Subject: robotic lawn mower for our web shop

Hello,

We sell garden machines online and want a robotic lawn mower for family gardens. We expect to sell 20,000 a year and can pay 420 euros each ex works, without the dock. They go out by parcel service, so the mower must stay within 820 × 740 × 350 mm and 23 kg, and must still work after its carton has been dropped from half a metre. Returns hurt us most: customers should be able to change cutters and battery at home with one screwdriver.

It should cut a strip at least 500 mm wide, at any height from 25 to 70 mm, and mulch the clippings with its cutters turning at 4,000 rpm. We want 150 m² covered in an hour, one hour of mowing per charge at a mean draw of 110 W, and slopes of 15 degrees.

It has to work with what we already sell. That means our boundary wire, our 26 V, 4.6 Ah battery (213 × 53 mm and 75 mm high, or 77 from the second supplier, 1.5 kg), and our dock. The dock gives 29.2 V at 2 A. It needs a mouth in the nose 156 mm wide and 28 mm high, centred 125 mm above the ground, with two contacts 70 mm apart.

The mower stays outside from April to October, in sun and rain. It must meet EN 50636-2-107. The cutters must stop within two seconds when somebody lifts it, tips it over or presses stop, and it must notice an obstacle at a push of 40 N. People will carry it by hand, so whatever they hold must take 200 N.

The maker is a plastics moulder with a press shop. It has no paint line, and seasonal staff assemble by hand and mix up parts that look alike.

Kind regards,
Product management

---

## What the email means in loads

I plan for a 20 kg mower.

- **Slope:** 20 × 9.81 × sin 15° = 51 N. With 30 N allowed for grass, 81 N × 0.11 m / 2 = 4.5 N·m at each of two driven wheels.
- **Energy:** 26 V × 4.6 Ah = 120 Wh, which lasts 1.09 h at 110 W.
- **Collision:** at 0.42 m/s, ½ × 20 × 0.42² = 1.8 J.
- **Carrying:** 200 N upward on the handle.

## Layout: where 500 mm of cut can go

| Choice | Option | At the brief's limits | Result |
|---|---|---|---|
| Cutters | One 500 mm blade ahead of the wheels | 105 m/s at the tip; 220 mm wheels plus the blade leave 100 mm of length for a caster that sweeps over 140 | Loses |
| | Three 170 mm blades | A third motor, spindle and bridge to pay for | Loses |
| | Two 280 mm blades | 59 m/s at the tip, 560 mm of cut | Chosen |
| Running gear | Four driven wheels | Two more drives, and tyres that scrub the turf in turns | Loses |
| | Two driven wheels, one caster | Steers by wheel speed | Chosen |
| Cutting height | Raise the whole body | The dock mouth would move 45 mm, and it is only 28 high | Loses |
| | Move the deck alone | The mouth stays at 125 mm | Chosen |
| Bumper | Let the whole top float | The carrying load would pass through loose mounts | Loses |
| | Separate floating shell | The handle stays on the fixed body | Chosen |

The spindles stand 280 mm apart across and 50 mm apart lengthwise. That is 284 mm between centres, so the tip circles clear each other by 4 mm. The two swaths meet without overlap. Whether crossings in different directions take the line left between them is to be tested; if not, the spindles must stand closer across and further apart lengthwise.

## Wheel drives

A 30 W motor at 3,500 rpm gives 0.082 N·m. Three 14:64 spur stages make 95.5:1, so the wheel turns at 37 rpm and the mower runs at 0.42 m/s. At about 92% per stage, 0.082 × 95.5 × 0.78 gives 6 N·m against the 4.5 needed. The peak is 12 N·m.

The price decides the gears: moulded acetal wheels where they can carry the load, steel elsewhere. At the peak the last gear sees 12 / 0.032 = 375 N on teeth 11 mm wide, about 85 MPa. That is too much for acetal, so this gear is sintered steel. The stage before it sees 102 N on 8 mm, about 40 MPa at the peak against a yield of some 65, and stays acetal; its life at the rated torque's 21 MPa is to be tested.

The wheel shaft is 12 mm in two 6001 bearings. With the whole weight on one wheel, 200 N × 35 mm / 170 mm³ = 41 MPa. Left and right drives are identical, so the staff cannot swap them wrongly.

## Blades and the floating deck

Two 200 W brushless motors drive the blades directly, with 200 / 419 rad/s = 0.48 N·m each. The mean draw leaves less than 55 W per blade, so there is reserve for wet tufts. The controller holds each blade bridge to 8 A. With both wheels at their drivers' 3.5 A and 0.3 A for the electronics, the total is 23.3 A on a 20 A fuse, so the controller must also limit the sum.

The deck hangs on two parallel links, each 130 mm long, and can rise over a bump. An M12 screw under the rear link sets its lowest point, from 20 to 80 mm of cut. At a cut of 50 the four link pins lie in one line, where plain links would let the deck tip. A rod between ears on the two links holds it level there.

The chamber walls reach 5 mm below the blades.

## Stopping, lifting and bumping

The carrying handle is also the stop control: lifting it through 15° signals a stop. When it is raised, the fingers pull about 50 mm ahead of the pivots, and the tail rests on stops 34.5 mm behind them. So 200 N on the bar puts about 290 N on the stops and 490 N on the two pivots. Each arm sees 100 N × 50 mm, about 32 MPa at the pivot hole, which suits glass-filled nylon, as that breaks at about 110 MPa when moist.

The caster drops 10 mm when the nose is lifted, and a Hall sensor sees it. The bumper floats 8 mm back and 4 mm to each side. Its sensors trip after 3.5 mm back or 3 mm sideways.

## Keeping rain out

The main board and the battery sit in a tub that is closed by a cover on 3 mm foam, squeezed to 2 mm. A gasketed door at the rear admits the battery, and foam pads on top of the pack take up the 2 mm between suppliers. The stop handle's sensor reads its magnet through the wall.

## Materials and processes

With no paint line, colour has to be in the plastic. At 20,000 a year, moulds and press tools are worth their price.

| Pieces | Material | Process | What it asks of the shape |
|---|---|---|---|
| Chassis, bay cover, battery door, wheels | PP-GF30 | Injection moulding | Draft, even walls, slides for side openings |
| Bumper, deck | PP | Injection moulding | 3.5 mm walls; ribs on the deck |
| Side covers, front strip, lid, wheel caps | ASA | Injection moulding | Walls of 2.5 to 3 mm, edges that lean 3° where steel shuts on steel |
| Hood | PC-ABS | Injection moulding | As the covers |
| Stop handle, gear cases, blade hubs, knob | PA6-GF30 | Injection moulding | Ribs in place of thick sections |
| Tyres | TPE | Overmoulding | Lugs drafted from a parting in mid-tread |
| Larger pinions, output gears | Sintered steel | Pressing and sintering | Straight profiles |
| Intermediate gears | Acetal | Injection moulding | Webs thinned behind the rim |
| Wheel shafts, spindles | Stainless 303 | Turning, milled flats | Steps that fall toward the ends |
| Caster fork | Stainless 304 | Stamping | One thickness, open bends |
| Link carrier | Steel DC01, zinc plated | Stamping | As the fork |
| Links, coupling rod | Galvanised DX51D | Stamping | As the fork |
| Blade motor housings | A380 | Die casting, then boring | Drafted fins, stock on the seats |
| Blades | C45 | Blanking, hardening, grinding | Flat, three arms |
| Seals | Foam | Die cutting | Flat outlines |

## Bought parts and leads

Motors, bearings, lip seals, battery, switch, fuse, connectors and the blade hubs' inserts are bought. Two sizes of thread-forming screw hold nearly everything in plastic. Leads leave the tub through four sealed bulkhead sockets, and those to the deck hang in loops.

## Assembly and service

Drives and blade motors are built on the bench. The drives go into the tub, then caster, boards, bay cover, bumper and top covers. The deck comes up from below as one unit and is held by four screws from above, under the lid. Battery, wheels and blades go on last.

At home, the battery is behind eight screws and each blade is held by three, all with the same cross-recess driver. Threads in the plastic hubs would wear at each change and could let a blade fly, so each hub has three M4 brass inserts. They are pressed in from above, and the screws pull their heads onto the plastic. The M4 screws have a locking patch on the thread and are black, where the door's are bright. They are of blackened stainless steel, as wet clippings would rust plain steel and spoil the recess for the screwdriver. Three new ones come with each spare blade.

## Check against the brief

- **Size and mass:** size met, 735 × 660 × 310 mm against 820 × 740 × 350. The 20 kg against 23 is planned; the pieces' masses have to be added up.
- **Cut:** met, 560 mm wide against 500, but for the line between the swaths, and 20 to 80 mm high against 25 to 70. Mulching is to be tested. The bumper overhangs the blades by about 50 mm a side, so an uncut edge stays along walls.
- **4,000 rpm:** to be tested on a nearly empty pack, as the motors are rated for it at 26 V.
- **150 m² an hour:** to be tested. 0.42 × 0.56 × 3,600 = 847 m² of swath allows 5.6 passes.
- **One hour per charge:** 1.09 h on paper with a new, full pack. That is a thin margin, so it is to be tested, also with an aged pack. Below 92% of its capacity a pack misses the hour, so the mean draw must come down.
- **15° slope:** torque met, 6 N·m against 4.5. Grip is to be tested.
- **Wire, battery, dock:** battery sizes met (opening 217 mm wide, pads for 75 to 77 mm of height), contacts 70 mm apart. The mouth is met, 156 × 28 mm clear between the socket's walls at their narrowest. Walls and taper take about 11.5 mm each way, so an opening of 156 × 28 in the bumper would leave only about 144.5 × 16.5; it is 167.6 × 39.6. The taller socket reaches above the chassis's lower edge, so it is only 26 mm deep and stays 3 mm clear of the chassis when the bumper is pushed in. The fit on the dock is still to be tested, as are wire pickup and charging at 29.2 V.
- **Sun and rain:** to be tested.
- **EN 50636-2-107 and two-second stop:** missed for a lift at the rear and for a press on stop, the rest to be tested. The handle answers only to lifting, so a stop button must be added, or the buyer asked whether lifting will do. A lift at the rear is seen only by the tilt sensor, which has to let 15° slopes pass. The rear needs lift sensing of its own that stops the cutters at any lift. It has to be worked out how the drives or the rear cover can give by a few millimetres and trip a sensor, while the wheels stay true and the tub stays sealed.
- **40 N push:** to be tested. With a force that climbs to 40 N over 8 mm, the springs take only 0.16 to 0.32 J of the 1.8 J, depending on preload; the shell's own give must take the rest.
- **200 N carrying:** the handle's arms hold a straight upward pull on paper. The mower's centre of mass lies ahead of the handle, so it hangs nose down and the pull leans back; that case and the cover's screws are to be tested.
- **Carton drop:** to be tested.
- **Cutters and battery at home:** one screwdriver is enough for both. Spare packs must bring their own foam pads, which are glued on. The battery's plug has to be reached through the 22 to 24 mm above the pack, which is to be tested with customers.
- **Parts that look alike:** met for the deck's five pins, which are identical. The M3 × 8 and 2.9 × 9.5 screws, and the bumper's and handle's springs, still need different colours. The deck's rear pin needs its clips 2 mm outside the link carrier, and neighbours with grooves 1.7 mm further in could be mistaken for it. The three pins that turn in the carrier have a 1.6 mm washer under each clip, which leaves them 0.4 mm of play. If its washers were left out, the pin that holds the deck's springs could slide 2 mm and touch the chassis ribs, 1.4 mm from its ends.
- **420 euros:** not costed. Two blades, acetal gears and a moulded deck serve it.

Other trade-offs: the height screw needs about 24 turns from end to end, the PP deck will creep a little under the motors (how far has to be worked out against the 4 mm between the tip circles), and the wheels have no mechanical brake. Without power the mower could roll down a slope, so each drive motor has a relay on the main board that shorts its windings whenever the power is off. At their rating these 24 V motors lose 24 − 30 / 1.8 = 7.3 V inside, so the slope's 51 × 0.11 / 2 / 95.5 = 0.03 N·m leaves a creep of about 0.42 × 0.03 / 0.082 × 7.3 / 16.7 = 0.07 m/s. Whether friction stops that too is to be tested; if it doesn't, the drives need a brake.

The model that follows doesn't yet have the lift sensing at the rear or a stop button. Both must be in before it is released, the button unless the buyer accepts lifting instead.

design.py (build123d, millimetres) builds the pieces and their assembly, and ends with product, the parts list, where each made piece names the folder of its shop programs. Its other words: bodies: what moves as one, the first standing still; joins: how the copies of a body hold; joints: a tree, each at 0 in the pose drawn; after: joints that move first; holds_by: the pair that keeps a setting, or hand, or load; lifted: off the floor for this move; flexible: thin and springy; stops: copies that meet at the end of a range; loops: pins that close a linkage; couples: gears, screws, belts and cables; rolls: how it runs on the floor; springs: their two ends; cables: drawn only; order: each copy with the way it comes from, and how far; show: about six seconds of the product at work; along: threaded on before the wire is fixed; in_place: wound, tied or threaded where it sits; yearly: how many are made in a year; spec: the ratings, loads, sizes and flows of such a product; drives: what moves each axis. Part 1 of 4:

FILE: design.py
"""Robotic lawn mower: two geared drive wheels, a caster, and a floating deck with two brushless spindles.
X points forward, Y to the left and Z up, from the ground under the rear axle."""
import functools
import math

from build123d import *


# ---------------------------------------------------------------- sizes
WALL, COVER_WALL = 3.5, 3.0                     # load-bearing mouldings; covers
BOSS, PILOT, CLEAR = 9.0, 3.4, 4.8              # for 4.2 thread-forming screws
SMALL_BOSS, SMALL_PILOT, SMALL_CLEAR = 6.4, 2.3, 3.2  # for 2.9 thread-forming screws
DRAFT, SHUT_OFF, PCB = 0.6, 3, 1.6              # degrees of least draft, and where steel shuts on steel; boards
CORNER, COVER_CORNER, ROOT = WALL / 2, COVER_WALL / 2, 0.8  # radii of inside corners: between walls, and at the roots of ribs and bosses
SHAFT, BEARING_D, BEARING_W = 12, 28, 8         # ball bearing 6001
PLASTIC_SEAT, METAL_SEAT, LEAD_IN = BEARING_D - 0.06, BEARING_D - 0.02, 0.5
SEAL_D, SEAL_W = 22, 5                          # lip seal DIN 3760, 12 x 22 x 5
FLATS, WHEEL_FLATS = 10, 9                      # across the flats of spindles and wheel shafts
MAGNET_D, MAGNET_H = 6, 3
BULKHEAD_D, BULKHEAD_BACK, PLUG_TOP = 20, 10, 32  # sealed circular panel sockets M20 x 1.5, and their plugs
VENT_HOLE = 12

# Drive wheels; w runs outward along the axle from the drive's flange
WHEEL_R, TREAD_R, LUGS = 110, 103.5, 15
DRIVE_Y, WHEEL_IN, WHEEL_OUT, WHEEL_WEB = 208, 17, 67, 47
TREAD_SPLIT, HUB_START, RIM_R, RIM_OUT = 40, 21, 100, 64
CAP_R, CAP_CROWN, CAP_SECTORS, HOOK_R = 88, 8.2, (10, 130, 250), 53
HOOK_W, CAP_LEAD_IN, CAP_CORNER = 13.5, 1.2, 1.2
# Gear drives: three spur stages of 14 : 64, 95.5 to 1, each with a steel pinion, packed with lithium grease NLGI 2
PINION_TEETH, GEAR_TEETH, SHIFT, BACKLASH, MODULES = 14, 64, 0.3, 0.12, (1.0, 0.8, 0.6)
STAGE = GEAR_TEETH / PINION_TEETH
GEAR_X = [sum(MODULES[:k]) * (PINION_TEETH + GEAR_TEETH) / 2 for k in range(4)]
TRAIN_SLOPE, GEAR_PIN = 30, 4
CASE_R, CASE_FLOOR, CASE_FLANGE, CASE_BRIM = (37, 23), -34, 3, 6.5
DRIVE_BOLTS = [(x, s * y) for x, y in ((-2, 49), (92, 35)) for s in (-1, 1)]
CASE_SCREWS = [(45, -40), (45, 40)]
MOTOR_SCREWS = [(GEAR_X[3], s * 12.5) for s in (-1, 1)]
GEAR_SEAT, GEAR_FLATS, GEAR_SHOULDER = 15, 12.5, -10
CASE_WALL, CASE_CORNER, ANVIL_HOLE = 2.5, 1, 20
MOTOR_SHAFT, MOTOR_FLAT, PINION_PLAY, PINION_BUSH, MIDDLE_BUSH = 4, 1.5, 0.06, (7, 12), (6, 6)
BUSH_PRESS = 0.02  # interference of the pinions' bushes, as ISO 2795 has it with H7 and r7
MOTOR_PINION, FIRST_GEAR, SECOND_GEAR = (-30, -23), (-28, -23, -14), (-22, -14, CASE_FLANGE - 0.2)  # faces along w
MIDDLE_PINION, OUTPUT_PINION = (FIRST_GEAR[0] + 2, FIRST_GEAR[2]), SECOND_GEAR[::2]
SHAFT_THREAD, SHAFT_DRILL = 13, 16  # M5
WHEEL_SHAFT = (CASE_FLOOR + 1.5, CASE_FLOOR + 1 + BEARING_W, CASE_FLANGE, WHEEL_WEB + WALL - 0.5)  # ends and shoulders

# Chassis
PLATE_Z, SKIRT_Z, FLOOR_Z, NOSE_Z = 208, 140, 60, 155
UNDER_PLATE = PLATE_Z - WALL
TUB = (-56, 122, -200, 200)
SPAR_Y, SPAR_Z, SPAR_KNEE = 66, 177, 441  # two spars under the plate, which deepen ahead of the deck's front pin
BRACE_END, BRACE_FLAT = (468, 146), 63  # x and z at which the caster's braces meet the spars; the length of their level edge
GUSSET_Z, GUSSET_FLAT = 122, 16  # the caster's spring bears on the lower edges of braces and gussets
DOME_Z, SEAL_GAP, GASKET_T, BAY_SEAL_W = 243, 2, 3, 7
COVER_Z = PLATE_Z + SEAL_GAP
COVER_SCREWS = [(x, s * y) for x, y in ((-67, 70), (-63, 207), (134, 178), (156, 126), (195, 55)) for s in (-1, 1)]
BATTERY, BATTERY_X, BATTERY_Z, BATTERY_SOCKET = (53, 213, 75), -31.5, 78, (12, 30, 12)
PAD, PAD_Y, PAD_Z = (30, 30), 85, BATTERY_Z + BATTERY[2] / 2
HEADROOM, TOP_PAD_T, TOP_PAD_X, RIB_LEAD_IN = 5.5, 8, -35, (12, 5)  # the pads on top take up packs that are up to 77 high
HATCH, HATCH_X, HATCH_Z, HATCH_LAND = (217, 100), -68, 127, 4  # the battery's opening in the rear wall
HATCH_SCREWS = [(a * y, b * z) for y, z in ((119, 30), (40, 61)) for a in (-1, 1) for b in (-1, 1)]
BOARD, BOARD_X, BOARD_Z = (106, 250), 61, 187
BOARD_HOLES = [(x, s * y) for x, y in ((-37, 110), (-37, 37), (37, 60)) for s in (-1, 1)]
BRIDGE_Y = 90
SOCKETS = {"battery": (45, 0), "battery thermistor": (-47, -25), "charging contacts": (46, 48), "lamp": (47, 33), "L wire sensor": (47, 21), "R wire sensor": (47, -21),
           "R bumper": (47, -33), "L bumper": (47, -45), "lift": (47, -57), "panel": (-47, 22), "stop handle": (-47, -12),
           **{f"{side} {use}": (x, s * y + dy) for side, s in (("L", 1), ("R", -1))
              for use, x, y, dy in (("blade motor", 44, BRIDGE_Y, -1), ("blade sensors", -26, 69, 0), ("wheel motor", -46, BRIDGE_Y, 1))}}
HALL_SOCKET, COIL_SOCKET, LAMP_SOCKET, PANEL_SOCKET, RAIN_SOCKET = (-19, 0), (-9, 0), (-9, 22), (6, 44), (-8, 47)
MOTOR_BULKHEADS, TOP_BULKHEADS = [(152, -85), (152, 85)], [(32, 0), (160, 0)]
SWITCH_AT, FUSE_AT, VENT_AT = (150, -55), (150, 55), (43, 50)
TIE_X, TIE_SPAN = (370, 470), 27
# Leads in the plugs, as x, y and diameter
MOTOR_LEADS = {"motor": (0, 1.8, 5.5), "sensors": (0, -3.2, 3)}
FRONT_LEADS = {name: (5 * math.cos(math.tau * (k + 0.5) / 8), 5 * math.sin(math.tau * (k + 0.5) / 8), 2.2 if "contact" in name else 3.2)
               for k, name in enumerate(("lamp", "L contact", "L wire sensor", "L bumper", "R bumper", "R wire sensor", "R contact", "lift"))}
SIDE_TOWERS, STRIP_TOWERS = [(158, -182, 282), (402, -152, 234)], [(407, -105, 236), (407, 105, 236)]
TOWERS = [*SIDE_TOWERS, *((x, -y, z) for x, y, z in SIDE_TOWERS), *STRIP_TOWERS]
HALL_BOARD, HALL_HOLES, HALL_CHIP = (52, 16), (-9, 2), 22
COIL_BOARD, COIL_HOLES = (48, 22), (-19, 19)
COILS = [(554, -46), (554, 46)]
STANDOFF = 9

# Deck and its parallel links; the deck stands at a cut of 35
CUT, CUT_RANGE = 35, (20, 80)
DECK_RIM, DECK_TOP = CUT - 8, CUT + 37
GUARD_RIM = CUT - 5  # the chambers round the blades reach below them
BLADE_R, BLADE_T, BLADE_SCREW_R = 140, 3, 29
INSERT_D, INSERT_L, INSERT_SEAT = 5.6, 8, 14  # headed M4 inserts, pressed into the blade hubs from above; height of their heads over the blade
SPINDLES = [(305, -BLADE_R), (355, BLADE_R)]
LINK, LINK_X, LINK_Z, PIN_D = 130, (145, 305), 140, 8
SHEET, LINK_W, LINK_WEB, CARRIER_W = 3, 91, 14, 98
CARRIER_X, CARRIER_SCREWS = (130, 332), [(x, s * 30) for x in (210, 318) for s in (-1, 1)]
LINK_EAR, EAR_Y, EYE_R = (63, 39), 14, 7.5  # a rod couples the links by their ears, and so keeps the deck level where their four pins lie in line
ROD_W, ROD_PIN_D, ROD_PLAY, ROD_GAP = 8, 5, 0.2, 0.3
SPRING_PIN, SPRING_Y, PIN_LENGTH = (185, 187), 58, 126
HEIGHT_X, HEIGHT_D, HEIGHT_PITCH, HEIGHT_HEAD, HEIGHT_LENGTH, LINK_SLOT = 235, 12, 1.75, 22, 95, 13
HEIGHT_POINT, POINT_EDGES = (3, 18), (2, 0.3)  # the lead-in over which the O-ring is pushed, ISO 3601-2: its length and angle, and the radii of its edges
KNOB_EDGE = COVER_CORNER + COVER_WALL
THIN_NUT, DRAG_RING, DRAG_POCKET = 6, (11.5, 2), (15.4, 2.2)  # an O-ring drags on the screw, so that it keeps its setting
# Blade motors, from the deck's roof
STATOR_D, STATOR_BORE, STATOR_Z, CAN_H, CAN_D = 70, 40, (20, 44), 58, 79
CAN_EAR_R, CAP_EAR_R, ROTOR_SEAT = 48, 42, 14
# With its fins a can has 0.038 m2: it warms by 18 K at the mean load, and by 36 K in the 16 minutes that the battery lasts at 200 W
FIN_R, FIN_H, FIN_ANGLES = 50, 52, (15, 29, 61, 75)
CAP_SPIGOT, CAP_RING, CAP_GROOVE = 5.2, (67, 1.5), (67.6, -3.4, -1.4)  # O-ring 67 x 1.5, squeezed by a fifth
HUB_TOP, HUB_BOTTOM, SPINDLE_END = -1, CUT + BLADE_T - DECK_TOP, -35

# Caster
CASTER_X, TRAIL, CASTER_R, CASTER_W, CASTER_DROP = 546, 30, 42, 60, 10
FORK_Z, FORK_T, STEM_D, BUSH_D, BUSH_FLANGE, BUSH_SEAT, STEM_WASHER = 90, 3, 12, 16, 2, 14, 3
SPRING_SEAT = FORK_Z + FORK_T + STEM_WASHER
TOWER_Z = SPRING_SEAT + BUSH_FLANGE
CASTER_BEARING, SPEED_RING = (22, 7), (11.5, 1)  # ball bearing 608, and the ring between it and the fork
CASTER_SEAT = CASTER_W / 2 - 0.2 - CASTER_BEARING[1]
STEM_CLIP = NOSE_Z + BUSH_FLANGE + CASTER_DROP
STEM_TOP = STEM_CLIP + 4

# Bumper
# It floats: a push from the front or from a flank moves it back, and sideways by up to SWAY, along the flanks of two V-seats
BUMP, SWAY, SEAT_ANGLE, BUMPER_RIM = 8, 4, 35, 65
BUMPER_MOUNTS = [(x, s * y, z) for x, y, z in ((462, 95, PLATE_Z), (238, 240, SKIRT_Z + WALL)) for s in (-1, 1)]
BUMPER_SPRING, BUMPER_SPRING_Y, BUMPER_SPRING_D = (424, 462), 36, 12
BUMPER_SENSOR, MAGNET_LEAD, RING_MAGNET = (447, 63), (3.5, 2), (3.2, 10)  # a sensor on each side trips after 3.5 back or 3 sideways
BUMPER_MAGNETS = [(BUMPER_SENSOR[0] - MAGNET_LEAD[0], s * (BUMPER_SENSOR[1] + MAGNET_LEAD[1]), PLATE_Z + STANDOFF + PCB + 5) for s in (-1, 1)]
SLOT_W, SLOT_H, SLOT_Z, NOSE_X = 156, 28, 125, 619  # the dock's mouth, clear at its narrowest
SOCKET_RIM, SOCKET_DEPTH, SOCKET_EAR, CONTACT_Y, CONTACT_T = 5.8, 26, (-18, 94, 6), 35, 0.5  # the rim is the room for the socket's wall and taper
WINDOW = (540, 574, -80, 80)
WINDOW_FLANGE, WINDOW_EAR, TAPE = (4.9, 7.1, 5.5), (548, 90, 209), (4, 2)  # the flange's two depths and its width
LAMP_BOARD, LAMP_X, LAMP_Z, LAMP_HOLES = (32, 140), 539, 204, (10, 62)

# Covers, lid and stop handle
SEAM_X, SEAM_Z, SEAM_SLOPE, HOOD_RIM, LEDGE_Y = 97, 286, 0.34, 219, 194
HOOD_SCREWS = [(10, -205, 260), (66, -205, 279)]
LID_X, LID_PIVOT, LID_PIN, LID_OPEN, LID_REST = (102, 396), (382, 255.5), 7, 100, (111, 124, 289)
LID_TAIL_Y, LID_STOP = 127.7, (28, 20)  # the stops stand so far behind and below the pivot
PULL, PULL_AT, PULL_TILT, DISH_DEPTH, STRIP_LIP = (40, 110), (LID_X[0], 0, 302), 2.2, 15, 248
BAR_X, BAR_Y, BAR_Z, MOUTH_Y, MOUTH_Z = (62, 100), 128, (297, 310), 47, 305.5
HANDLE_PIVOT, HANDLE_LIFT, ARM_Y, ARM_T, ARM_H, HANDLE_PIN = (28, 280), 15, 100, 4.4, 16, 5
CHEEK_END, CHEEK_KNEE, ROOF_RIB = 135, 16, (20, 50, 12)  # the tails of the handle's bearings; the ribs under them: knee, end and depth
TAIL_X, HANDLE_MAGNET, STOP_MAGNET, PEDESTAL_Z = -4, (75, -78, 267), (8, 5), 266  # its sensor lies inside the sealed bay
PANEL_FOOT, PANEL_HEAD = (-62, 250), (24, 303)
FASCIA, PANE, PANE_AT, KEYS, KEY_D = (82, 140), (26, 76), 11, [(-17, y) for y in (-36, -12, 12, 36)], 12
DISPLAY_BOARD, DISPLAY_HOLES, DISPLAY_DEPTH = (54, 110), [(x, y) for x in (-22, 22) for y in (-50, 50)], 9
FASCIA_T, PANE_SEAT, PANE_T = 2.5, 1.4, 1
RAIN_PIN, RAIN_PINS = 3, [(-5, 59), (5, 59)]


def link_angle(cut):
    """The links lie level in the middle of the range of cut."""
    return math.asin((cut - sum(CUT_RANGE) / 2) / LINK)


def head_height(cut):
    """Height of the screw head on which the rear link rests."""
    angle = link_angle(cut)
    rim = math.sqrt(HEIGHT_HEAD ** 2 - LINK_SLOT ** 2) / 2
    return LINK_Z + LINK_WEB / math.cos(angle) + (HEIGHT_X - LINK_X[0] - math.copysign(rim, angle)) * math.tan(angle)


def polar(radius, degrees):
    return radius * math.cos(math.radians(degrees)), radius * math.sin(math.radians(degrees))


LINK_TILT = math.degrees(link_angle(CUT))
DECK_PINS = [(x + LINK * math.cos(link_angle(CUT)), LINK_Z + LINK * math.sin(link_angle(CUT))) for x in LINK_X]
DECK_SPRING = math.dist(SPRING_PIN, DECK_PINS[0]) - PIN_D
KNOB_Z = head_height(CUT) - head_height(CUT_RANGE[0]) + PLATE_Z + THIN_NUT
CAN_EARS = [polar(CAN_EAR_R, a) for a in range(45, 360, 90)]
CAP_EARS = [polar(CAP_EAR_R, a) for a in range(0, 360, 90)]
BLADE_SCREWS = [polar(BLADE_SCREW_R, a) for a in range(0, 360, 120)]
PANEL_TILT = math.degrees(math.atan2(PANEL_HEAD[1] - PANEL_FOOT[1], PANEL_HEAD[0] - PANEL_FOOT[0]))

# Frames that several pieces share
DRIVES = [Plane((0, s * DRIVE_Y, WHEEL_R), x_dir=(polar(1, TRAIN_SLOPE)[0], 0, polar(1, TRAIN_SLOPE)[1]), z_dir=(0, s, 0)) for s in (-1, 1)]
PANEL = Pos((PANEL_FOOT[0] + PANEL_HEAD[0]) / 2, 0, (PANEL_FOOT[1] + PANEL_HEAD[1]) / 2) * Rot(0, -PANEL_TILT, 0)
HATCH_FRAME = Plane.YZ.shift_origin((0, 0, HATCH_Z)).offset(HATCH_X)
PULL_PLACE = Pos(PULL_AT) * Rot(0, PULL_TILT, 0)
HALL_PLACES = [*(Pos(BUMPER_SENSOR[0] - HALL_CHIP, s * BUMPER_SENSOR[1], PLATE_Z + STANDOFF) for s in (-1, 1)),  # bumper, lift and stop handle
               Pos(CASTER_X - HALL_CHIP, 0, STEM_TOP + MAGNET_H + 2),
               Pos(HANDLE_MAGNET[0], HANDLE_MAGNET[1] + HALL_CHIP, PEDESTAL_Z - COVER_WALL - 2) * Rot(0, 0, -90) * Rot(180, 0, 0)]
HALL_SCREWS = [[(place * Pos(x, 0)).position for x in HALL_HOLES] for place in HALL_PLACES]

# ---- Styled surfaces: cages of character lines, right-hand half; a blend is a length in mm, or SMOOTH for a flowing curve
SMOOTH = None
BUMPER = dict(
    closed=True, inward=1, across=[20, SMOOTH, 4, 22, SMOOTH, SMOOTH, SMOOTH, SMOOTH], along=[0, 0.4, 0.4, 4, 7, 5, 3, 6, 0],
    lines=[
        [(133, -200, 55), (134, -282, 55), (230, -328, 55), (397, -323, 55), (491, -314, 55), (574, -238, 55), (611, -151, 55), (622, -55, 55)],  # skirt upright
        [(134, -200, 108), (135, -281, 108), (230, -327, 113), (397, -322, 108), (490.5, -313.5, 97), (573.5, -237.5, 88), (610.5, -150.5, 84), (621.5, -55, 84)],  # lower band
        [(134, -200, 110), (135, -281, 110), (230.5, -326, 114), (397, -321, 109), (490, -312.5, 98), (573, -237, 89), (610.5, -150.5, 86), (621.5, -55, 86)],
        [(135, -200, 124), (136, -280, 122), (231, -325, 121), (397, -316, 182), (488, -310, 167), (571, -236, 154), (609, -150, 149), (620, -55, 147)],  # shoulder
        [(150, -195, 146), (152, -240, 144), (225, -229, 171), (423, -220, 238), (486, -228, 222), (544, -194, 206), (567, -123, 201), (575, -50, 200)],  # foot of the plateau
        [(160, -190, 152), (160, -228, 150), (228, -218, 177), (428, -212, 247), (480, -217, 237), (533, -186, 225), (555, -120, 221), (563, -50, 220)],  # plateau
        [(388, -100, 250), (390, -150, 250), (400, -162, 250), (432, -163, 250), (470, -166, 245), (498, -150, 239), (508, -110, 237), (513, -50, 236)],  # recess
        [(400, -90, 249), (402, -132, 249), (410, -140, 247), (432, -142, 243), (462, -145, 238), (484, -134, 235), (492, -104, 233), (497, -50, 232)],
        [(410, -80, 247), (412, -118, 247), (418, -124, 246), (432, -126, 243), (455, -128, 239), (472, -120, 237), (478, -98, 236), (482, -50, 235)]])
HOOD = dict(
    closed=True, inward=1, across=[5, 12, SMOOTH, SMOOTH, 2, 2], along=[0, 4, 5, 3, 4, 0],
    lines=[
        [(-66, -80, 205), (-66, -122, 205), (-62, -212, 205), (8, -231, 205), (150, -229, 205), (156, -60, 205)],
        [(-62, -80, 250), (-57, -120, 287), (-54, -205, 287), (10, -226, 287), (144, -223, 285), (150, -60, 285)],  # shoulder
        [(24, -76, 303), (-23, -118, 304), (-21, -178, 304), (22, -194, 304), (134, -191, 300), (140, -60, 301)],  # ridge
        [(40, -72, 305), (40, -116, 305), (41, -154, 305), (58, -161, 305), (124, -160, 303), (130, -60, 303)],  # recess
        [(50, -68, 300), (50, -110, 300), (52, -136, 300), (64, -141, 300), (116, -140, 300), (120, -60, 300)],
        [(56, -62, 300), (56, -104, 300), (60, -126, 300), (68, -132, 300), (108, -132, 300), (112, -58, 300)]])
# Across: flange, lid seam, foot and edge of the recess, ridge, shoulder, root of the flare, lip of the arch, skirt
SIDE_COVER = dict(
    closed=False, inward=1, across=[0, 1.5, 6, 6, 6, 5, SMOOTH, 6, 0], along=[0, SMOOTH, SMOOTH, SMOOTH, 1, 1.5, SMOOTH, SMOOTH, SMOOTH, SMOOTH, 8, 8, 0],
    lines=[
        [(-108, -128, 120), (-108, -131, 199), (-108, -142, 199), (-108, -160, 199), (-108, -180, 199), (-108, -200, 199), (-108, -216, 198), (-108, -234, 196), (-108, -238, 120)],
        [(-72, -128, 120), (-72, -131, 229), (-72, -142, 229), (-72, -160, 229), (-72, -185, 229), (-72, -212, 229), (-72, -234, 229), (-72, -261, 229), (-72, -266, 120)],
        [(-12, -128, 120), (-12, -131, 248), (-12, -142, 248), (-12, -160, 248), (-12, -190, 248), (-12, -228, 248), (-10, -248, 249), (-4, -274, 251), (-4, -279, 120)],
        [(50, -128, 120), (50, -131, 269), (50, -142, 269), (50, -160, 269), (50, -191, 269), (50, -227, 269), (52, -241, 256), (58, -271, 241), (58, -276, 120)],
        [(92, -128, 120), (92, -131, 283), (92, -142, 283), (92, -160, 283), (92, -191, 283), (92, -225, 283), (98, -232, 248), (94, -267, 211), (94, -272, 120)],
        [(98, -128, 120), (98, -131, 300), (98, -142, 300), (98, -160, 304), (98, -191, 302), (98, -224, 286), (106, -231, 243), (99, -266, 205), (99, -271, 120)],
        [(135, -128, 120), (135, -131, 299), (135, -142, 299), (135, -160, 303), (135, -191, 301), (135, -222, 286), (150, -229, 205), (124, -265, 168), (124, -268, 120)],
        [(180, -128, 120), (180, -131, 297), (180, -142, 297), (180, -160, 302), (180, -190, 300), (180, -220, 283), (190, -229, 170), (146, -252, 140), (146, -254, 120)],
        [(230, -128, 120), (230, -131, 290), (230, -142, 290), (230, -160, 296), (230, -190, 293), (230, -218, 277), (232, -228, 160), (186, -232, 132), (186, -233, 120)],
        [(300, -128, 120), (300, -131, 280), (300, -142, 280), (300, -160, 285), (300, -190, 281), (300, -216, 265), (300, -225, 160), (300, -227, 132), (300, -228, 120)],
        [(356, -128, 120), (356, -131, 269), (356, -142, 269), (356, -161, 273), (352, -192, 269), (360, -214, 252), (360, -223, 160), (360, -225, 132), (360, -226, 120)],
        [(382, -128, 120), (382, -131, 264), (382, -142, 264), (382, -162, 267), (378, -200, 262), (382, -214, 259), (382, -223, 160), (382, -225, 132), (382, -226, 120)],
        [(436, -128, 120), (436, -131, 254), (436, -142, 254), (436, -164, 254), (436, -202, 250), (436, -217, 247), (436, -224, 160), (436, -226, 132), (436, -227, 120)]])
LID = dict(
    closed=False, inward=-1, mirrored=True, across=[0, 1.5, 4, SMOOTH], along=[0, SMOOTH, SMOOTH, 4, 4, 0],
    lines=[
        [(90, -130.5, 235), (90, -129, 300), (90, -108, 302), (90, -45, 303)],
        [(180, -130.5, 235), (180, -129, 297), (180, -108, 299), (180, -45, 300)],
        [(300, -130.5, 235), (300, -129, 280), (300, -108, 282), (300, -45, 283)],
        [(372, -130.5, 235), (372, -129, 266), (374, -108, 268), (377, -45, 268)],
        [(392, -130.5, 235), (392, -129, 262), (393, -108, 262), (396, -45, 262)],
        [(440, -130.5, 235), (440, -129, 253), (440, -108, 254), (440, -45, 255)]])

# ---------------------------------------------------------------- modelling helpers
def blend(points, sizes, closed=False):
    """Control points of the straights and parabolic blends along a polygon."""
    count, cuts = len(points), []
    for k in range(count if closed else count - 1):
        a, b = points[k], points[(k + 1) % count]
        p, q = (s if s is SMOOTH else min(s / (b - a).length, 0.45) for s in (sizes[k], sizes[(k + 1) % count]))
        if p is SMOOTH or q is SMOOTH:
            cuts.append([a + (b - a) * (0.5 if p is q else 1 - q if p is SMOOTH else p)])
        else:
            cuts.append([a + (b - a) * f for f in (p, (p + 1 - q) / 2, 1 - q)])
    run = cuts[0]
    for k in range(1, len(cuts)):
        run = [*run, points[k], *cuts[k]]
    return [*run, points[0], run[0]] if closed else run


def net(cage, depth=0.0):
    """The control net of a cage's surface, or of the surface that lies depth inside it."""
    closed, across = cage["closed"], cage["across"]
    rows = [[Vector(p) for p in line] for line in cage["lines"]]
    if closed or cage.get("mirrored"):
        rows = [row + [Vector(p.X, -p.Y, p.Z) for p in row[::-1]] for row in rows]
        across = across + across[::-1]
    high, wide = len(rows), len(across)
    moved = []
    for i, row in enumerate(rows):
        moved.append([])
        for j, p in enumerate(row):
            ways = [(rows[i + s][j] - p) * s for s in (-1, 1) if 0 <= i + s < high]
            sides = [(row[(j + s) % wide] - p) * s for s in (-1, 1) if closed or 0 <= j + s < wide]
            normals = [(a.cross(b) * cage["inward"]).normalized() for a in ways for b in sides]
            mean = sum(normals, Vector()).normalized()
            step = mean * (depth * len(normals) / sum(mean.dot(n) for n in normals))
            on_base, on_end = (i == 0, False) if closed else (j in (0, wide - 1), i in (0, high - 1))
            moved[i].append(p + Vector(step.X * (not on_end), step.Y, step.Z * (not on_base)))
    if closed:  # the last line bounds a flat top
        rear, front = min(rows[-1], key=lambda p: p.X), max(rows[-1], key=lambda p: p.X)
        slope = (front.Z - rear.Z) / (front.X - rear.X)
        moved[-1] = [Vector(p.X, p.Y, rear.Z + slope * (p.X - rear.X) - depth * math.hypot(1, slope)) for p in moved[-1]]
    columns = zip(*(blend(row, across, closed) for row in moved))
    return [list(row) for row in zip(*(blend(column, cage["along"]) for column in columns))]


def patches(rows):
    return [Face.make_bezier_surface([row[j:j + 3] for row in rows[i:i + 3]])
            for i in range(0, len(rows) - 1, 2) for j in range(0, len(rows[0]) - 1, 2)]


def cap(*runs):
    """The flat face inside runs of a net's border, joined by straight lines."""
    edges = [Edge.make_bezier(*run[k:k + 3]) for run in runs for k in range(0, len(run) - 1, 2)]
    links = [Edge.make_line(a[-1], b[0]) for a, b in zip(runs, [*runs[1:], runs[0]]) if (a[-1] - b[0]).length > 1e-6]
    return Face(Wire(edges + links))


def sculpt(cage, depth=0.0):
    """The solid under a cage's surface."""
    rows = net(cage, depth)
    base = [] if cage["closed"] else [cap([row[0] for row in rows], [row[-1] for row in rows[::-1]])]
    return Solid(Shell([*patches(rows), cap(rows[0]), cap(rows[-1]), *base]))


def skin(cage, wall, depth=0.0):
    """A wall under a cage's surface, open below."""
    outer, inner = net(cage, depth), net(cage, depth + wall)
    borders = lambda rows: [rows[0]] if cage["closed"] else [rows[0], rows[-1], [r[0] for r in rows], [r[-1] for r in rows]]
    rims = [face for a, b in zip(borders(outer), borders(inner)) for face in patches([a, b])]
    tops = [cap(outer[-1]), cap(inner[-1])] if cage["closed"] else []
    return Solid(Shell([*patches(outer), *patches(inner), *rims, *tops]))


def both(half):
    """A symmetric outline from its right-hand half (x, y, corner radius)."""
    return [*half, *((x, -y, r) for x, y, r in half[::-1] if y)]


def oblong(x0, x1, y0, y1, radius=0.0):
    return [(x0, y0, radius), (x1, y0, radius), (x1, y1, radius), (x0, y1, radius)]


def outline(corners, z=0.0, grow=0.0):
    """The closed wire through corners (x, y, radius) at height z, grown outward."""
    points = [Vector(x, y, z) for x, y, _ in corners]
    hand = math.copysign(1, sum(a.cross(b).Z for a, b in zip(points, points[1:] + points[:1])))
    runs = []
    for k, p in enumerate(points):
        a, b = (p - points[k - 1]).normalized(), (points[(k + 1) % len(points)] - p).normalized()
        turn = math.atan2(a.cross(b).Z, a.dot(b))
        p += Vector((a + b).Y, -(a + b).X).normalized() * (hand * grow / math.cos(turn / 2))
        radius = corners[k][2] and max(corners[k][2] + math.copysign(1, turn) * hand * grow, 0.3)
        reach, rise = radius * abs(math.tan(turn / 2)), radius * (1 / math.cos(turn / 2) - 1)
        runs.append([p - a * reach, p + (b - a).normalized() * rise, p + b * reach] if radius else [p])
    edges = []
    for run, following in zip(runs, runs[1:] + runs[:1]):
        edges += [Edge.make_three_point_arc(*run)] if len(run) == 3 else []
        edges += [Edge.make_line(run[-1], following[0])] if (run[-1] - following[0]).length > 1e-6 else []
    return Wire(edges)


def sketch(corners, z=0.0, grow=0.0):
    return Face(outline(corners, z, grow))


def slab(corners, z0, z1, draft=0.0, grow=0.0, on=Plane.XY):
    """An outline of true size at z0, extruded to z1 and narrowing by draft."""
    lean = abs(z1 - z0) * math.tan(math.radians(draft))
    if not draft:
        return on * Solid.extrude(sketch(corners, z0, grow), (0, 0, z1 - z0))
    return on * Solid.make_loft([outline(corners, z0, grow), outline(corners, z1, grow - lean)], ruled=True)


def profile(corners, y0, y1, draft=0.0):
    """A side outline (x, z, radius), extruded across from y0 to y1."""
    return slab(corners, -y0, -y1, draft, on=Plane.XZ)


def post(x, y, z0, z1, d, draft=0.0, on=Plane.XY):
    """A round post or hole of diameter d at z0, running to z1 and narrowing by draft."""
    place, length = Plane((x, y, z0), x_dir=(1, 0, 0), z_dir=(0, 0, z1 - z0)), abs(z1 - z0)
    if not draft:
        return on * Solid.make_cylinder(d / 2, length, place)
    return on * Solid.make_cone(d / 2, d / 2 - length * math.tan(math.radians(draft)), length, place)


def cross_pin(x, z, y0, y1, d, draft=0.0):
    return post(x, z, -y0, -y1, d, draft, on=Plane.XZ)


def section(corners):
    """Half a section (r, z, or r, z, corner radius), to be revolved about Z."""
    return Plane.XZ * sketch([(*c, 0)[:3] for c in corners])


def stadium(length, width, x=0.0, y=0.0):
    return oblong(x - length / 2, x + length / 2, y - width / 2, y + width / 2, min(length, width) / 2 - 0.2)


def centred(size, radius=0.0, x=0.0, y=0.0):
    return oblong(x - size[0] / 2, x + size[0] / 2, y - size[1] / 2, y + size[1] / 2, radius)


def pilot(x, y, mouth, floor, d=PILOT, on=Plane.XY):
    """A cored hole for a thread-forming screw."""
    return post(x, y, mouth, floor, d + 0.1, DRAFT, on)


def seat_hole(x, y, mouth, floor, d):
    """A seat with a lead-in at its mouth."""
    return post(x, y, mouth, floor, d) + post(x, y, mouth, mouth + math.copysign(LEAD_IN, floor - mouth), d + 2 * LEAD_IN, 45)


def boss(x, y, tip, root, d=BOSS, hole=PILOT):
    """A screw boss, cored from its tip to its root."""
    return post(x, y, tip, root, d, -DRAFT) - pilot(x, y, tip, root, hole)


def small_boss(x, y, tip, root):
    return boss(x, y, tip, root, SMALL_BOSS, SMALL_PILOT)


def rib(a, b, tip, root, t=2.0):
    """A rib from a to b, t thick at its tip."""
    run = Vector(b) - Vector(a)
    return slab(oblong(0, run.length, -t / 2, t / 2), tip, root, -DRAFT, on=Plane(Vector(a), x_dir=run, z_dir=(0, 0, 1)))


def web(a, b, tip, root, side, t=2.4):
    """A rib from a to b, cut to the side outline (distance from a, z, radius)."""
    return rib(a, b, tip, root, t) & Plane(Vector(a), x_dir=Vector(b) - Vector(a), z_dir=(0, 0, 1)) * profile(side, -2 * t, 2 * t)


def tower(x, y, foot, top, d=17, draft=1.2):
    """A hollow tower and its room, which is open below."""
    roof = top - COVER_WALL
    return post(x, y, top, foot, d, -draft), rounded(post(x, y, roof, foot - WALL, d - 2 * COVER_WALL, -draft), roof, ROOT)


def double_d(d, flats, z0, z1, draft=0.0):
    return post(0, 0, z0, z1, d, draft) & slab(centred((2 * d, flats)), z0, z1, draft)


def gear(module, teeth, z0, z1, thinner=0.0):
    """A 20 degree spur gear. Pinions are shifted out and have a gap on X, wheels are shifted in and have a tooth on X."""
    shift, pressure = SHIFT if teeth == PINION_TEETH else -SHIFT, math.radians(20)
    pitch = module * teeth / 2
    base, tip, root = pitch * math.cos(pressure), pitch + module * (1 + shift) - thinner / 2, pitch - module * (1.25 - shift)
    involute = lambda r: math.tan(a := math.acos(base / r)) - a
    thick = module * (math.pi / 2 + 2 * shift * math.tan(pressure)) - BACKLASH - thinner
    start = max(base, root)
    flank = [(r, math.degrees(thick / 2 / pitch + involute(pitch) - involute(r))) for r in (start + (tip - start) * f for f in (0, 0.45, 1))]
    edges, step = [], 360 / teeth
    for k in range(teeth):
        middle = step * (k + 0.5 * (shift > 0))
        up, down = ([(*polar(r, middle + s * a), z0) for r, a in flank[::-s]] for s in (-1, 1))
        gap = [down[-1], *([(*polar(root, middle + a), z0) for a in (flank[0][1], step - flank[0][1])] if root < base else []), (*polar(start, middle + step - flank[0][1]), z0)]
        edges += [Edge.make_three_point_arc(*up), Edge.make_three_point_arc(up[-1], (*polar(tip, middle), z0), down[0]), Edge.make_three_point_arc(*down), *(Edge.make_line(a, b) for a, b in zip(gap, gap[1:]))]
    return Solid.extrude(Face(Wire(edges)), (0, 0, z1 - z0))


def channel(width, t, top, side):
    """Sheet bent to a channel along X, flanges down, with the side outline (x, z, radius); inside radius t."""
    bent = [(-width / 2, -300, 0), (width / 2, -300, 0), (width / 2, top, 2 * t), (-width / 2, top, 2 * t)]
    return (slab(bent, -500, 500, on=Plane.YZ) - slab(bent, -500, 500, grow=-t, on=Plane.YZ)) & profile(side, -width, width)


def pair(solid):
    return [solid, solid.mirror(Plane.XZ)]


def inside_corners(shape, where=lambda p: True):
    """The edges at which two faces meet in a sharp inside corner; where chooses among them by their middles."""
    sides = {}
    for face in shape.faces():
        for edge in face.edges():
            sides.setdefault(edge, []).append((edge, face))
    joints = [(edge, edge @ 0.5, a, b) for (edge, a), (_, b) in (s for s in sides.values() if len(s) == 2)]
    return [edge for edge, p, a, b in joints if where(p) and a.normal_at(p).cross(edge % 0.5).dot(b.normal_at(p)) > 0.5]


def level(*heights):
    return lambda p: any(abs(p.Z - z) < 0.01 for z in heights)


def rounded(solid, z, radius):
    """A solid whose edges at the height z are rounded."""
    return solid.fillet(radius, [edge for edge in solid.edges() if level(z)(edge @ 0.5)])


# ---------------------------------------------------------------- bumper and covers
# Each shell has trims from above and from below, and fittings that hang from its inside.
def trim(corners, floor, true_at, grow=0.0):
    """A cut from above, of true size at the height true_at; its sides lean, as the mould's halves shut on them."""
    return slab(corners, floor, 320, -SHUT_OFF, grow - (true_at - floor) * math.tan(math.radians(SHUT_OFF)))


def slot_outline(grow=0.0):
    return stadium(SLOT_W + 2 * (SOCKET_RIM + grow), SLOT_H + 2 * (SOCKET_RIM + grow))


def bumper_window():
    return slab(oblong(*WINDOW, 8), 190, 240, -DRAFT)


def bumper_trims():
    above = [trim(both([(90, -207, 0), (410, -207, 12), (416, -150, 0), (422, -135, 0)]), BUMPER_RIM - 20, 243)]
    notch = [(-98, 60, 0), (98, 60, 0), (76, 90, 6), (-76, 90, 6)]
    below = [profile([(0, 0, 0), (700, 0, 0), (700, BUMPER_RIM + 8, 0), (480, BUMPER_RIM, 0), (0, BUMPER_RIM, 0)], -400, 400),
             slab(notch, 590, 700, on=Plane.YZ)]
    return above, below


def bumper_slot():
    return slab(slot_outline(), NOSE_X - 10, NOSE_X + 80, -1, on=Plane.YZ.shift_origin((0, 0, SLOT_Z)))


def bumper_fittings():
    top, fittings = 260, []
    for x, y, z in BUMPER_MOUNTS:  # sliding feet
        foot = post(x, y, z - WALL - 0.4, z + 50, BOSS, -DRAFT) + [rib((x - dx, y - dy), (x + dx, y + dy), z, z + 50, 2.2) for dx, dy in ((0, 14), (15, 0))]
        fittings.append(foot - pilot(x, y, z - WALL - 0.4, z + 50))
    for s in (-1, 1):
        y, seat, half = s * BUMPER_SPRING_Y, BUMPER_SPRING[1], BUMPER_SPRING_D / 2 + 1.5
        fittings.append(rib((seat + 1.3, y - half), (seat + 1.3, y + half), PLATE_Z + 1, top, 2.4)  # spring pocket and keeper
                        + [rib((seat - 5, y + dy), (seat + 2.5, y + dy), PLATE_Z + 1, top) for dy in (-half, half)]
                        + rib((seat - 28, y), (seat + 12, y), PLATE_Z + BUMPER_SPRING_D + 0.6, top))
        fittings.append(small_boss(LAMP_X - LAMP_HOLES[0], s * LAMP_HOLES[1], LAMP_Z, top))
        fittings.append(small_boss(WINDOW_EAR[0], s * WINDOW_EAR[1], WINDOW_EAR[2], top))
        fittings.append(boss(NOSE_X + SOCKET_EAR[0], s * SOCKET_EAR[1], SLOT_Z + SOCKET_EAR[2], 190))
    return fittings + [small_boss(x, y, z + MAGNET_H, top) for x, y, z in BUMPER_MAGNETS]


def make_bumper():
    above, below = bumper_trims()
    with BuildPart() as part:
        add(skin(BUMPER, WALL))
        add([*above, *below, bumper_window(), bumper_slot()], mode=Mode.SUBTRACT)
        add(Compound(bumper_fittings()) & sculpt(BUMPER, WALL / 2))
    return part.part


WINDOW_PROUD = 1.5


def window_outline(grow=0.0):
    return slab(oblong(*WINDOW, 8), 175, 240, DRAFT, grow=grow - 0.2)


def window_fittings():
    return [small_boss(LAMP_X + LAMP_HOLES[0], s * LAMP_HOLES[1], LAMP_Z, 235) for s in (-1, 1)]


def window_ear_rooms():
    x, y, z = WINDOW_EAR
    return [post(x, s * y, z, 230, SMALL_BOSS + 0.8, -1) + post(x, s * y, z - COVER_WALL, z, SMALL_CLEAR) for s in (-1, 1)]


def make_lamp_window():
    """A lens on a low wall. Its flange presses a seal against the bumper's inside, drawn up by a screw at each end."""
    (upper, lower, width), (x, y, z) = WINDOW_FLANGE, WINDOW_EAR
    flange = slab(oblong(WINDOW[0] - width, WINDOW[1] + width, -y - 8, y + 8, 8), 170, 240)
    with BuildPart() as part:
        add([sculpt(BUMPER, -WINDOW_PROUD) & window_outline(), sculpt(BUMPER, upper) & flange])
        add([sculpt(BUMPER, lower), sculpt(BUMPER, COVER_WALL - WINDOW_PROUD) & window_outline(-2.2)], mode=Mode.SUBTRACT)
        fillet(inside_corners(part.part), 1)
        add(Compound(window_fittings()) & sculpt(BUMPER))
        add(Compound([post(x, s * y, z - COVER_WALL, 230, SMALL_BOSS + 5, -1) for s in (-1, 1)]) & sculpt(BUMPER, (upper + lower) / 2))
        add(window_ear_rooms(), mode=Mode.SUBTRACT)
    return part.part


def make_window_tape():
    """Foam tape, laid round the lens on the flange"""
    plan = oblong(*WINDOW, 8)
    with BuildPart() as part:
        add(skin(BUMPER, TAPE[1], (WALL + WINDOW_FLANGE[0] - TAPE[1]) / 2))
        add(slab(plan, 170, 240, grow=0.8 + TAPE[0]) - slab(plan, 170, 240, grow=0.8), mode=Mode.INTERSECT)
    return part.part


def make_charging_socket():
    """Z points out of the nose, X to the left and Y up."""
    back, (ear_z, ear_x, ear_y) = -SOCKET_DEPTH, SOCKET_EAR
    with BuildPart() as part:
        add(slab(slot_outline(-0.2), -3, 0))
        add(slab(slot_outline(-2.4), -3, back, 2))
        for s in (-1, 1):  # ears
            ear = slab(oblong(*sorted((s * 62, s * (ear_x + 8))), ear_y - COVER_WALL - 0.15, ear_y + 0.1), -3, ear_z - 6, DRAFT)
            add(ear & (slab(slot_outline(-0.2), -3, back, -SHUT_OFF) + slab(centred((400, 40)), ear_z + 9, back)))
            add(slab(centred((CLEAR, 10), 0, s * ear_x, ear_y), ear_z + CLEAR / 2, back), mode=Mode.SUBTRACT)
        add(slab(slot_outline(-4.9), 0, back + 2.5, 2), mode=Mode.SUBTRACT)
        add(slab(slot_outline(-2.4), 0, -2.5, 45), mode=Mode.SUBTRACT)
        for s in (-1, 1):  # contact seats
            add(post(s * CONTACT_Y, 2.5, back + 11, back + 2.5, SMALL_BOSS, -1))
            add(pilot(s * CONTACT_Y, 2.5, back, back + 9.6, SMALL_PILOT), mode=Mode.SUBTRACT)
            add(slab(centred((20.6, 1.6), 0, s * CONTACT_Y, -5.5), back, back + 2.5), mode=Mode.SUBTRACT)
    return part.part


CONTACT_W, CONTACT_LEAF, CONTACT_FOOT, CONTACT_HOLE = 20, 22, 14, 8.25


def make_charging_contact():
    """An angle of spring strip: the foot lies on XY, the leaf rises along Z"""
    t = CONTACT_T
    bent = [(0, 0, 3 * t), (CONTACT_FOOT, 0, 0), (CONTACT_FOOT, t, 0), (t, t, 2 * t), (t, CONTACT_LEAF, 0), (0, CONTACT_LEAF, 0)]
    with BuildPart() as part:
        extrude(Plane.YZ * sketch(bent, -CONTACT_W / 2), amount=CONTACT_W, dir=(1, 0, 0))
        with Locations((0, CONTACT_HOLE, t)):
            Hole(SMALL_CLEAR / 2)
    return part.part


def seam_height(x):
    return SEAM_Z + (x - SEAM_X) * SEAM_SLOPE


def side_cover_trims():
    above = [trim([(-200, -LEDGE_Y, 0), (83, -LEDGE_Y, 10), (83, 20, 0), (-200, 20, 0)], 100, 250),
             trim([(413, -240, 0), (422, -150, 0), (425, 0, 0), (500, 0, 0), (500, -240, 0)], 240, 250),
             trim(oblong(-200, -101, -300, 0), 100, 196)]
    arch = [(-200, 190, 0), (-101, 190, 0), (-66, 218, 90), (-3, 236, 120), (70, 221, 90), (106, 180, 0), (129, 148, 20)]
    below = [profile([(-200, 100, 0), *arch, (405, 245.5, 0), (500, 245.5, 0), (500, 100, 0)], -320, -180),
             profile([(-200, 100, 0), (-200, 190, 0), (60, 270, 0), (94, 270, 0), (112, 287, 0), (180, 286, 0),
                      (300, 269, 0), (378, 247, 0), (398, 247, 0), (406, 253, 0), (500, 253, 0), (500, 100, 0)], -180, 0)]
    return above, below


def side_cover_fittings():
    """Bosses for the chassis towers"""
    return [boss(x, y, z, 320) for x, y, z in SIDE_TOWERS]


def side_cover_pads():
    """What stands on the outside: seats for the hood's bosses, and the pockets under them"""
    pads = [post(x, y, z, seam_height(x) - 6, 14, -1) - post(x, y, z - COVER_WALL, z, CLEAR) for x, y, z in HOOD_SCREWS]
    return pads, [post(x, y, z - COVER_WALL, z - 30, 9, -1) for x, y, z in HOOD_SCREWS]


def lid_pivot_hole():
    return cross_pin(*LID_PIVOT, -136, -60, LID_PIN + 0.5)


@functools.cache
def make_right_cover():
    (above, below), (pads, pockets) = side_cover_trims(), side_cover_pads()
    with BuildPart() as part:
        add(skin(SIDE_COVER, COVER_WALL))
        add([*above, *below, lid_pivot_hole()], mode=Mode.SUBTRACT)
        add([*(Compound(side_cover_fittings()) & sculpt(SIDE_COVER, COVER_WALL / 2)).solids(), *pads])
        add(pockets, mode=Mode.SUBTRACT)
    return part.part


def make_left_cover():
    with BuildPart() as part:
        add(make_right_cover())
        mirror(about=Plane.XZ, mode=Mode.REPLACE)
    return part.part


def hood_trims():
    above = [trim(both([(300, -300, 0), (SEAM_X - 6, -300, 0), (SEAM_X - 6, -222, 0), (SEAM_X - 1.5, -LEDGE_Y, 0)]), 200, 292),
             trim(oblong(BAR_X[0] - 5, 200, -BAR_Y - 1, BAR_Y + 1, 5), 290, BAR_Z[0]), trim(oblong(-47, 10, -62, 62, 4), 240, 255)]
    seam = [(-120, 100, 0), (200, 100, 0), (200, seam_height(200) + 1, 0), (-120, seam_height(-120) + 1, 0)]
    below = [profile(oblong(-120, 200, 100, HOOD_RIM), -300, 300), *pair(profile(seam, -300, -170) & slab(oblong(-200, 300, -400, 10.7 - LEDGE_Y), 100, 340, SHUT_OFF))]
    return above, below


def hood_fittings():
    return [boss(x, s * y, z, 320) for x, y, z in HOOD_SCREWS for s in (-1, 1)]


def make_hood():
    above, below = hood_trims()
    with BuildPart() as part:
        add(skin(HOOD, COVER_WALL))
        add([*above, *below], mode=Mode.SUBTRACT)
        add(Compound(hood_fittings()) & sculpt(HOOD, COVER_WALL / 2))
    return part.part


def lid_edge():
    """All below the side flanges of the lid and of the strip ahead of it."""
    x, z = LID_PIVOT
    return profile([(0, 200, 0), (0, LID_REST[2], 0), (180, LID_REST[2], 0), (300, 272, 0), (x - 10, z, 0), (x + 18, z, 0), (x + 30, z - 3, 0), (500, z - 3, 0), (500, 200, 0)], -200, 200)


def pull_outline(grow=0.0):
    return both([(-20 - grow, -PULL[1] / 2 - grow, 0), (PULL[0] + grow, -PULL[1] / 2 - grow, 15 + grow)])

def finger_dish(grow=0.0):
    """The room of the dish in the lid's rear edge, or with grow its wall. It is open to the rear, and leads the fingers under the stop handle."""
    plan = both([(-20, 7 - PULL[1] / 2, 0), (PULL[0] - 5, 7 - PULL[1] / 2, 10)])
    floor = -DISH_DEPTH - grow
    bowl = slab(plan, -1, floor, 22, grow)
    bowl = bowl.fillet(COVER_CORNER + grow, [edge for edge in bowl.edges() if level(floor)(edge @ 0.5) and (edge @ 0.5).X > 0])
    return PULL_PLACE * (bowl + slab(plan, -1, 10, 0 if grow else -1, grow))


def lid_rear():
    """All behind the lid, whose tongue reaches into the handle's notch."""
    x, tongue = LID_X[0], PULL[1] / 2 - 3.5
    return trim(both([(0, -200, 0), (x, -200, 0), (x, -tongue, 0), (x - 9, -tongue, 2)]), 280, 298)


def as_shut(dx, dz):
    """Where the point of the lid lies that is at dx, dz from the pivot when the lid is open."""
    x, z = polar(math.hypot(dx, dz), math.degrees(math.atan2(dz, dx)) + LID_OPEN)
    return LID_PIVOT[0] + x, LID_PIVOT[1] + z, 0


def lid_tail_top():
    return [as_shut(6 - LID_STOP[0], -9 - LID_STOP[1]), (LID_X[1] - 0.1, LID_PIVOT[1], 0)]


def lid_tails():
    """Each side flange runs on as a tail, which meets a stop on the chassis when the lid is open"""
    (x, z), (behind, below) = LID_PIVOT, LID_STOP
    side = [(280, 275.4, 0), (280, 274, 0), (x - 2, z - 27, 0), as_shut(-behind, -below), as_shut(-behind, -below - 7), *lid_tail_top(), (LID_X[1] - 1, z + 1, 0), (x - 10, z + 1, 0), (300, 273, 0)]
    return pair(profile(side, LID_TAIL_Y - 5, LID_TAIL_Y + 5) & rib((270, LID_TAIL_Y), (420, LID_TAIL_Y), z - 28, 280, 1.85))


def lid_trims():
    above = [lid_rear(), trim(oblong(LID_X[1], 500, -200, 200), 250, LID_PIVOT[1]), PULL_PLACE * slab(pull_outline(0.2), -1, 10), finger_dish()]
    tip, root = lid_tail_top()
    over_tails = pair(profile([root, tip, (tip[0] + 4, tip[1], 0), (tip[0] + 6, 270, 0), (root[0], 270, 0)], 110, 150) & slab(centred((100, 7), 0, 410, LID_TAIL_Y), 230, 270, -3))
    return above + over_tails, [lid_edge() - [*over_tails, lid_rear(), finger_dish()]]


def lid_pads():
    """The two pivots, and the grip in the dish."""
    return [*(cross_pin(*LID_PIVOT, s * 127.5, s * 134.5, LID_PIN) for s in (-1, 1)), PULL_PLACE * slab(stadium(4, 36, 14), -DISH_DEPTH - 0.5, 2.5 - DISH_DEPTH, 2)]


def lid_shell():
    """The lid before it is trimmed from above: its skin, the body of the dish, and two ribs"""
    ribs = [slab(stadium(210, 1.4, 255, s * 70), 250, 310, -DRAFT) - lid_edge().moved(Pos(0, 0, 1)) for s in (-1, 1)]
    rear = LID_X[0] - 11
    with BuildPart() as part:
        add(skin(LID, COVER_WALL))
        add(lid_trims()[1], mode=Mode.SUBTRACT)
        add((Compound([*ribs, finger_dish(2.6) & slab(oblong(rear, 200, -99, 99), 250, 320)]) & sculpt(LID, COVER_WALL / 2)).solids())
        fillet(inside_corners(part.part, lambda p: p.X > rear + 1 and abs(p.Y) < 60), COVER_CORNER)
        fillet(inside_corners(part.part, lambda p: p.X > LID_X[0] and 60 < abs(p.Y) < 80), ROOT)
    return part.part


def make_lid():
    with BuildPart() as part:
        add(lid_shell())
        add(lid_trims()[0], mode=Mode.SUBTRACT)
        add([*lid_pads(), *lid_tails()])
    return part.part


def strip_front():
    return [(422, -200, 0), (422, -135, 0), (431, 0, 2000), (422, 135, 0), (422, 200, 0), (500, 200, 0), (500, -200, 0)]


def strip_trims():
    return [trim(oblong(0, LID_X[1] + 2.3, -200, 200), 250, 261), trim(strip_front(), 245, 255.5)], [lid_edge()]


def strip_fittings():
    lip = (slab(strip_front(), STRIP_LIP, 262, -DRAFT, 1.8) - slab(strip_front(), STRIP_LIP, 262, DRAFT, 0.5)) & slab(oblong(400, 440, -122, 122), STRIP_LIP, 262, -DRAFT)
    return [lip, *(boss(x, y, z, 280) for x, y, z in STRIP_TOWERS)]


def make_front_strip():
    above, below = strip_trims()
    with BuildPart() as part:
        add(skin(LID, COVER_WALL))
        add([*above, *below], mode=Mode.SUBTRACT)
        add(Compound(strip_fittings()) & sculpt(LID, COVER_WALL / 2))
    return part.part


def make_lid_pull():
    """The bright rim round the finger dish, open toward the handle."""
    with BuildPart() as part:
        extrude(sketch(pull_outline(), -1) - sketch(pull_outline(-5), -1), amount=2.8, dir=(0, 0, 1))
        chamfer(part.edges().group_by(Axis.Z)[-1], 1)
        add(slab(oblong(-40, 0, -80, 80), -20, 10, -DRAFT), mode=Mode.SUBTRACT)
    return part.part


def bar_body(inset=0.0):
    """The handle's bar: chamfered along its front and ends, crowned across, with a finger notch."""
    (x0, x1), (z0, z1) = BAR_X, BAR_Z
    side = [(x0, z0 - 5, 0), (x1, z0 - 5, 0), (x1 - 0.4, z0 + 6, 4), (x1 - 8, z1 + 2, 0), (x0 + 5, z1 + 2, 0), (x0 + 0.4, z0 + 7, 4)]
    front = [(-BAR_Y, z0 - 5, 0), (BAR_Y, z0 - 5, 0), (BAR_Y - 0.4, z0 + 6, 4), (BAR_Y - 4, z1 - 2.5, 5), (0, z1 + 2, 2600), (-BAR_Y + 4, z1 - 2.5, 5), (-BAR_Y + 0.4, z0 + 6, 4)]
    notch = slab(oblong(x1 - 9, x1 + 30, -54, 54, 7), z0 - 6, z1 + 4, -14, grow=inset - 1.5)
    return (slab(side, -200, 200, grow=-inset, on=Plane.XZ) & slab(front, 0, 200, grow=-inset, on=Plane.YZ)) - notch


def finger_mouth():
    """The scoop under the lip of the notch, through which the fingers hook the bar."""
    return slab([(-MOUTH_Y, BAR_Z[0] - 1, 0), (MOUTH_Y, BAR_Z[0] - 1, 0), (MOUTH_Y - 2, MOUTH_Z, 4), (2 - MOUTH_Y, MOUTH_Z, 4)], BAR_X[1] - 18, BAR_X[1], on=Plane.YZ)


def make_stop_handle():
    (px, pz), (mx, my, mz), root = HANDLE_PIVOT, HANDLE_MAGNET, BAR_Z[1] - 2
    low, high = pz - ARM_H / 2, pz + ARM_H / 2
    arm = [(TAIL_X, low, 0), (84, low, 6), (88, BAR_Z[0] + 9, 0), (BAR_X[0] + 5, BAR_Z[0] + 9, 0), (BAR_X[0] + 0.3, BAR_Z[0] + 1, 0), (BAR_X[0] - 0.6, high, 0), (TAIL_X, high, 0)]
    rear, front, y = mx - 4, mx + 5.5, MOUTH_Y + 5
    lip_web = [(rear, BAR_Z[0], 0), (rear + 6, MOUTH_Z - 1.5, 0), (rear + 10.5, MOUTH_Z - 0.5, 0), (rear + 16.5, MOUTH_Z - 0.5, 0), (rear + 16.5, root, 0), (rear, root, 0)]
    with BuildPart() as part:
        add(bar_body())
        add([bar_body(COVER_WALL), slab(oblong(0, 200, -200, 200), 250, BAR_Z[0])], mode=Mode.SUBTRACT)
        fillet(inside_corners(part.part, lambda p: p.X < rear - 1.5), 1.2)
        add([profile(arm, s * ARM_Y - 5, s * ARM_Y + 5) & slab(centred((400, ARM_T), 0, 0, s * ARM_Y), BAR_Z[1], low, DRAFT) for s in (-1, 1)])
        add(rib((rear, -ARM_Y), (rear, ARM_Y), BAR_Z[0] - 11, root, 2.4))  # the bar carries the mower
        add([rib((front, s * y), (front, s * ARM_Y), BAR_Z[0] - 4.5, root, 1.9) for s in (-1, 1)])
        add([rib((rear, s * web), (front + 2.5, s * web), BAR_Z[0] - 9, root, 2.6) for s in (-1, 1) for web in (y, y + 10)])
        fillet(inside_corners(part.part, lambda p: p.X > BAR_X[0] + COVER_WALL + 0.1 and p.Z > BAR_Z[0] - 3), ROOT)
        add([profile(lip_web, -MOUTH_Y, MOUTH_Y) & rib((rear - 1, web), (rear + 19, web), BAR_Z[0], root, 2) for web in range(-36, 37, 12)])  # webs under the lip
        add(finger_mouth(), mode=Mode.SUBTRACT)
        for s in (-1, 1):  # spring seats on the arms' tails
            add(post(TAIL_X, s * ARM_Y, high, low, 13, 1))
            add(post(TAIL_X, s * ARM_Y, high, low + 3, 7, 1), mode=Mode.SUBTRACT)
            add(cross_pin(px, pz, s * ARM_Y - 5, s * ARM_Y + 5, HANDLE_PIN + 0.25), mode=Mode.SUBTRACT)
        add(post(mx, my, mz, root, STOP_MAGNET[0] + 4, -DRAFT))  # the magnet's post
        add([post(mx, my, mz, mz + STOP_MAGNET[1], STOP_MAGNET[0] + 0.1), post(mx, my, mz, root - 2, STOP_MAGNET[0] - 1, DRAFT)], mode=Mode.SUBTRACT)
    return part.part


def make_fascia():
    """The control panel's frame on the hood's rear slope; X runs up the slope"""
    with BuildPart() as part:
        with BuildSketch():
            RectangleRounded(*FASCIA, 8)
        extrude(amount=FASCIA_T)
        chamfer(part.edges().group_by(Axis.Z)[-1], 1)
        with BuildSketch(Plane.XY.offset(PANE_SEAT)), Locations((PANE_AT, 0)):
            RectangleRounded(PANE[0] + 0.4, PANE[1] + 0.4, 3.2)
        extrude(amount=FASCIA_T, mode=Mode.SUBTRACT)
        with BuildSketch():
            with Locations((PANE_AT, 0)):
                RectangleRounded(PANE[0] - 6, PANE[1] - 6, 1)
            with Locations(*KEYS):
                Circle(KEY_D / 2 + 0.3)
            with Locations(*RAIN_PINS):
                Circle(RAIN_PIN / 2 + 0.03)
        extrude(amount=FASCIA_T, mode=Mode.SUBTRACT)
        add([small_boss(x, y, -DISPLAY_DEPTH, 0) for x, y in DISPLAY_HOLES])
    return part.part


def make_display_pane():
    with BuildPart() as part:
        with BuildSketch():
            RectangleRounded(*PANE, 3)
        extrude(amount=PANE_T)
    return part.part


def make_key_mat():
    """Four hollow keys on one sheet that is bonded to the fascia, each with a plunger over its switch"""
    with BuildPart() as part:
        add(slab(centred((17, 90), 3, KEYS[0][0]), -1, 0))
        add([post(KEYS[0][0] + dx, y, -1, -DISPLAY_DEPTH, 3.4, 2) for dx in (-6, 6) for y in (-24, 0, 24)])  # feet on the board
        for x, y in KEYS:
            add(post(x, y, 0, 4, KEY_D, 2))
            add(post(x, y, -1, 2, KEY_D - 2.4, 2), mode=Mode.SUBTRACT)
            add(post(x, y, 2, -DISPLAY_DEPTH + 5.3, 4, 2))
    return part.part
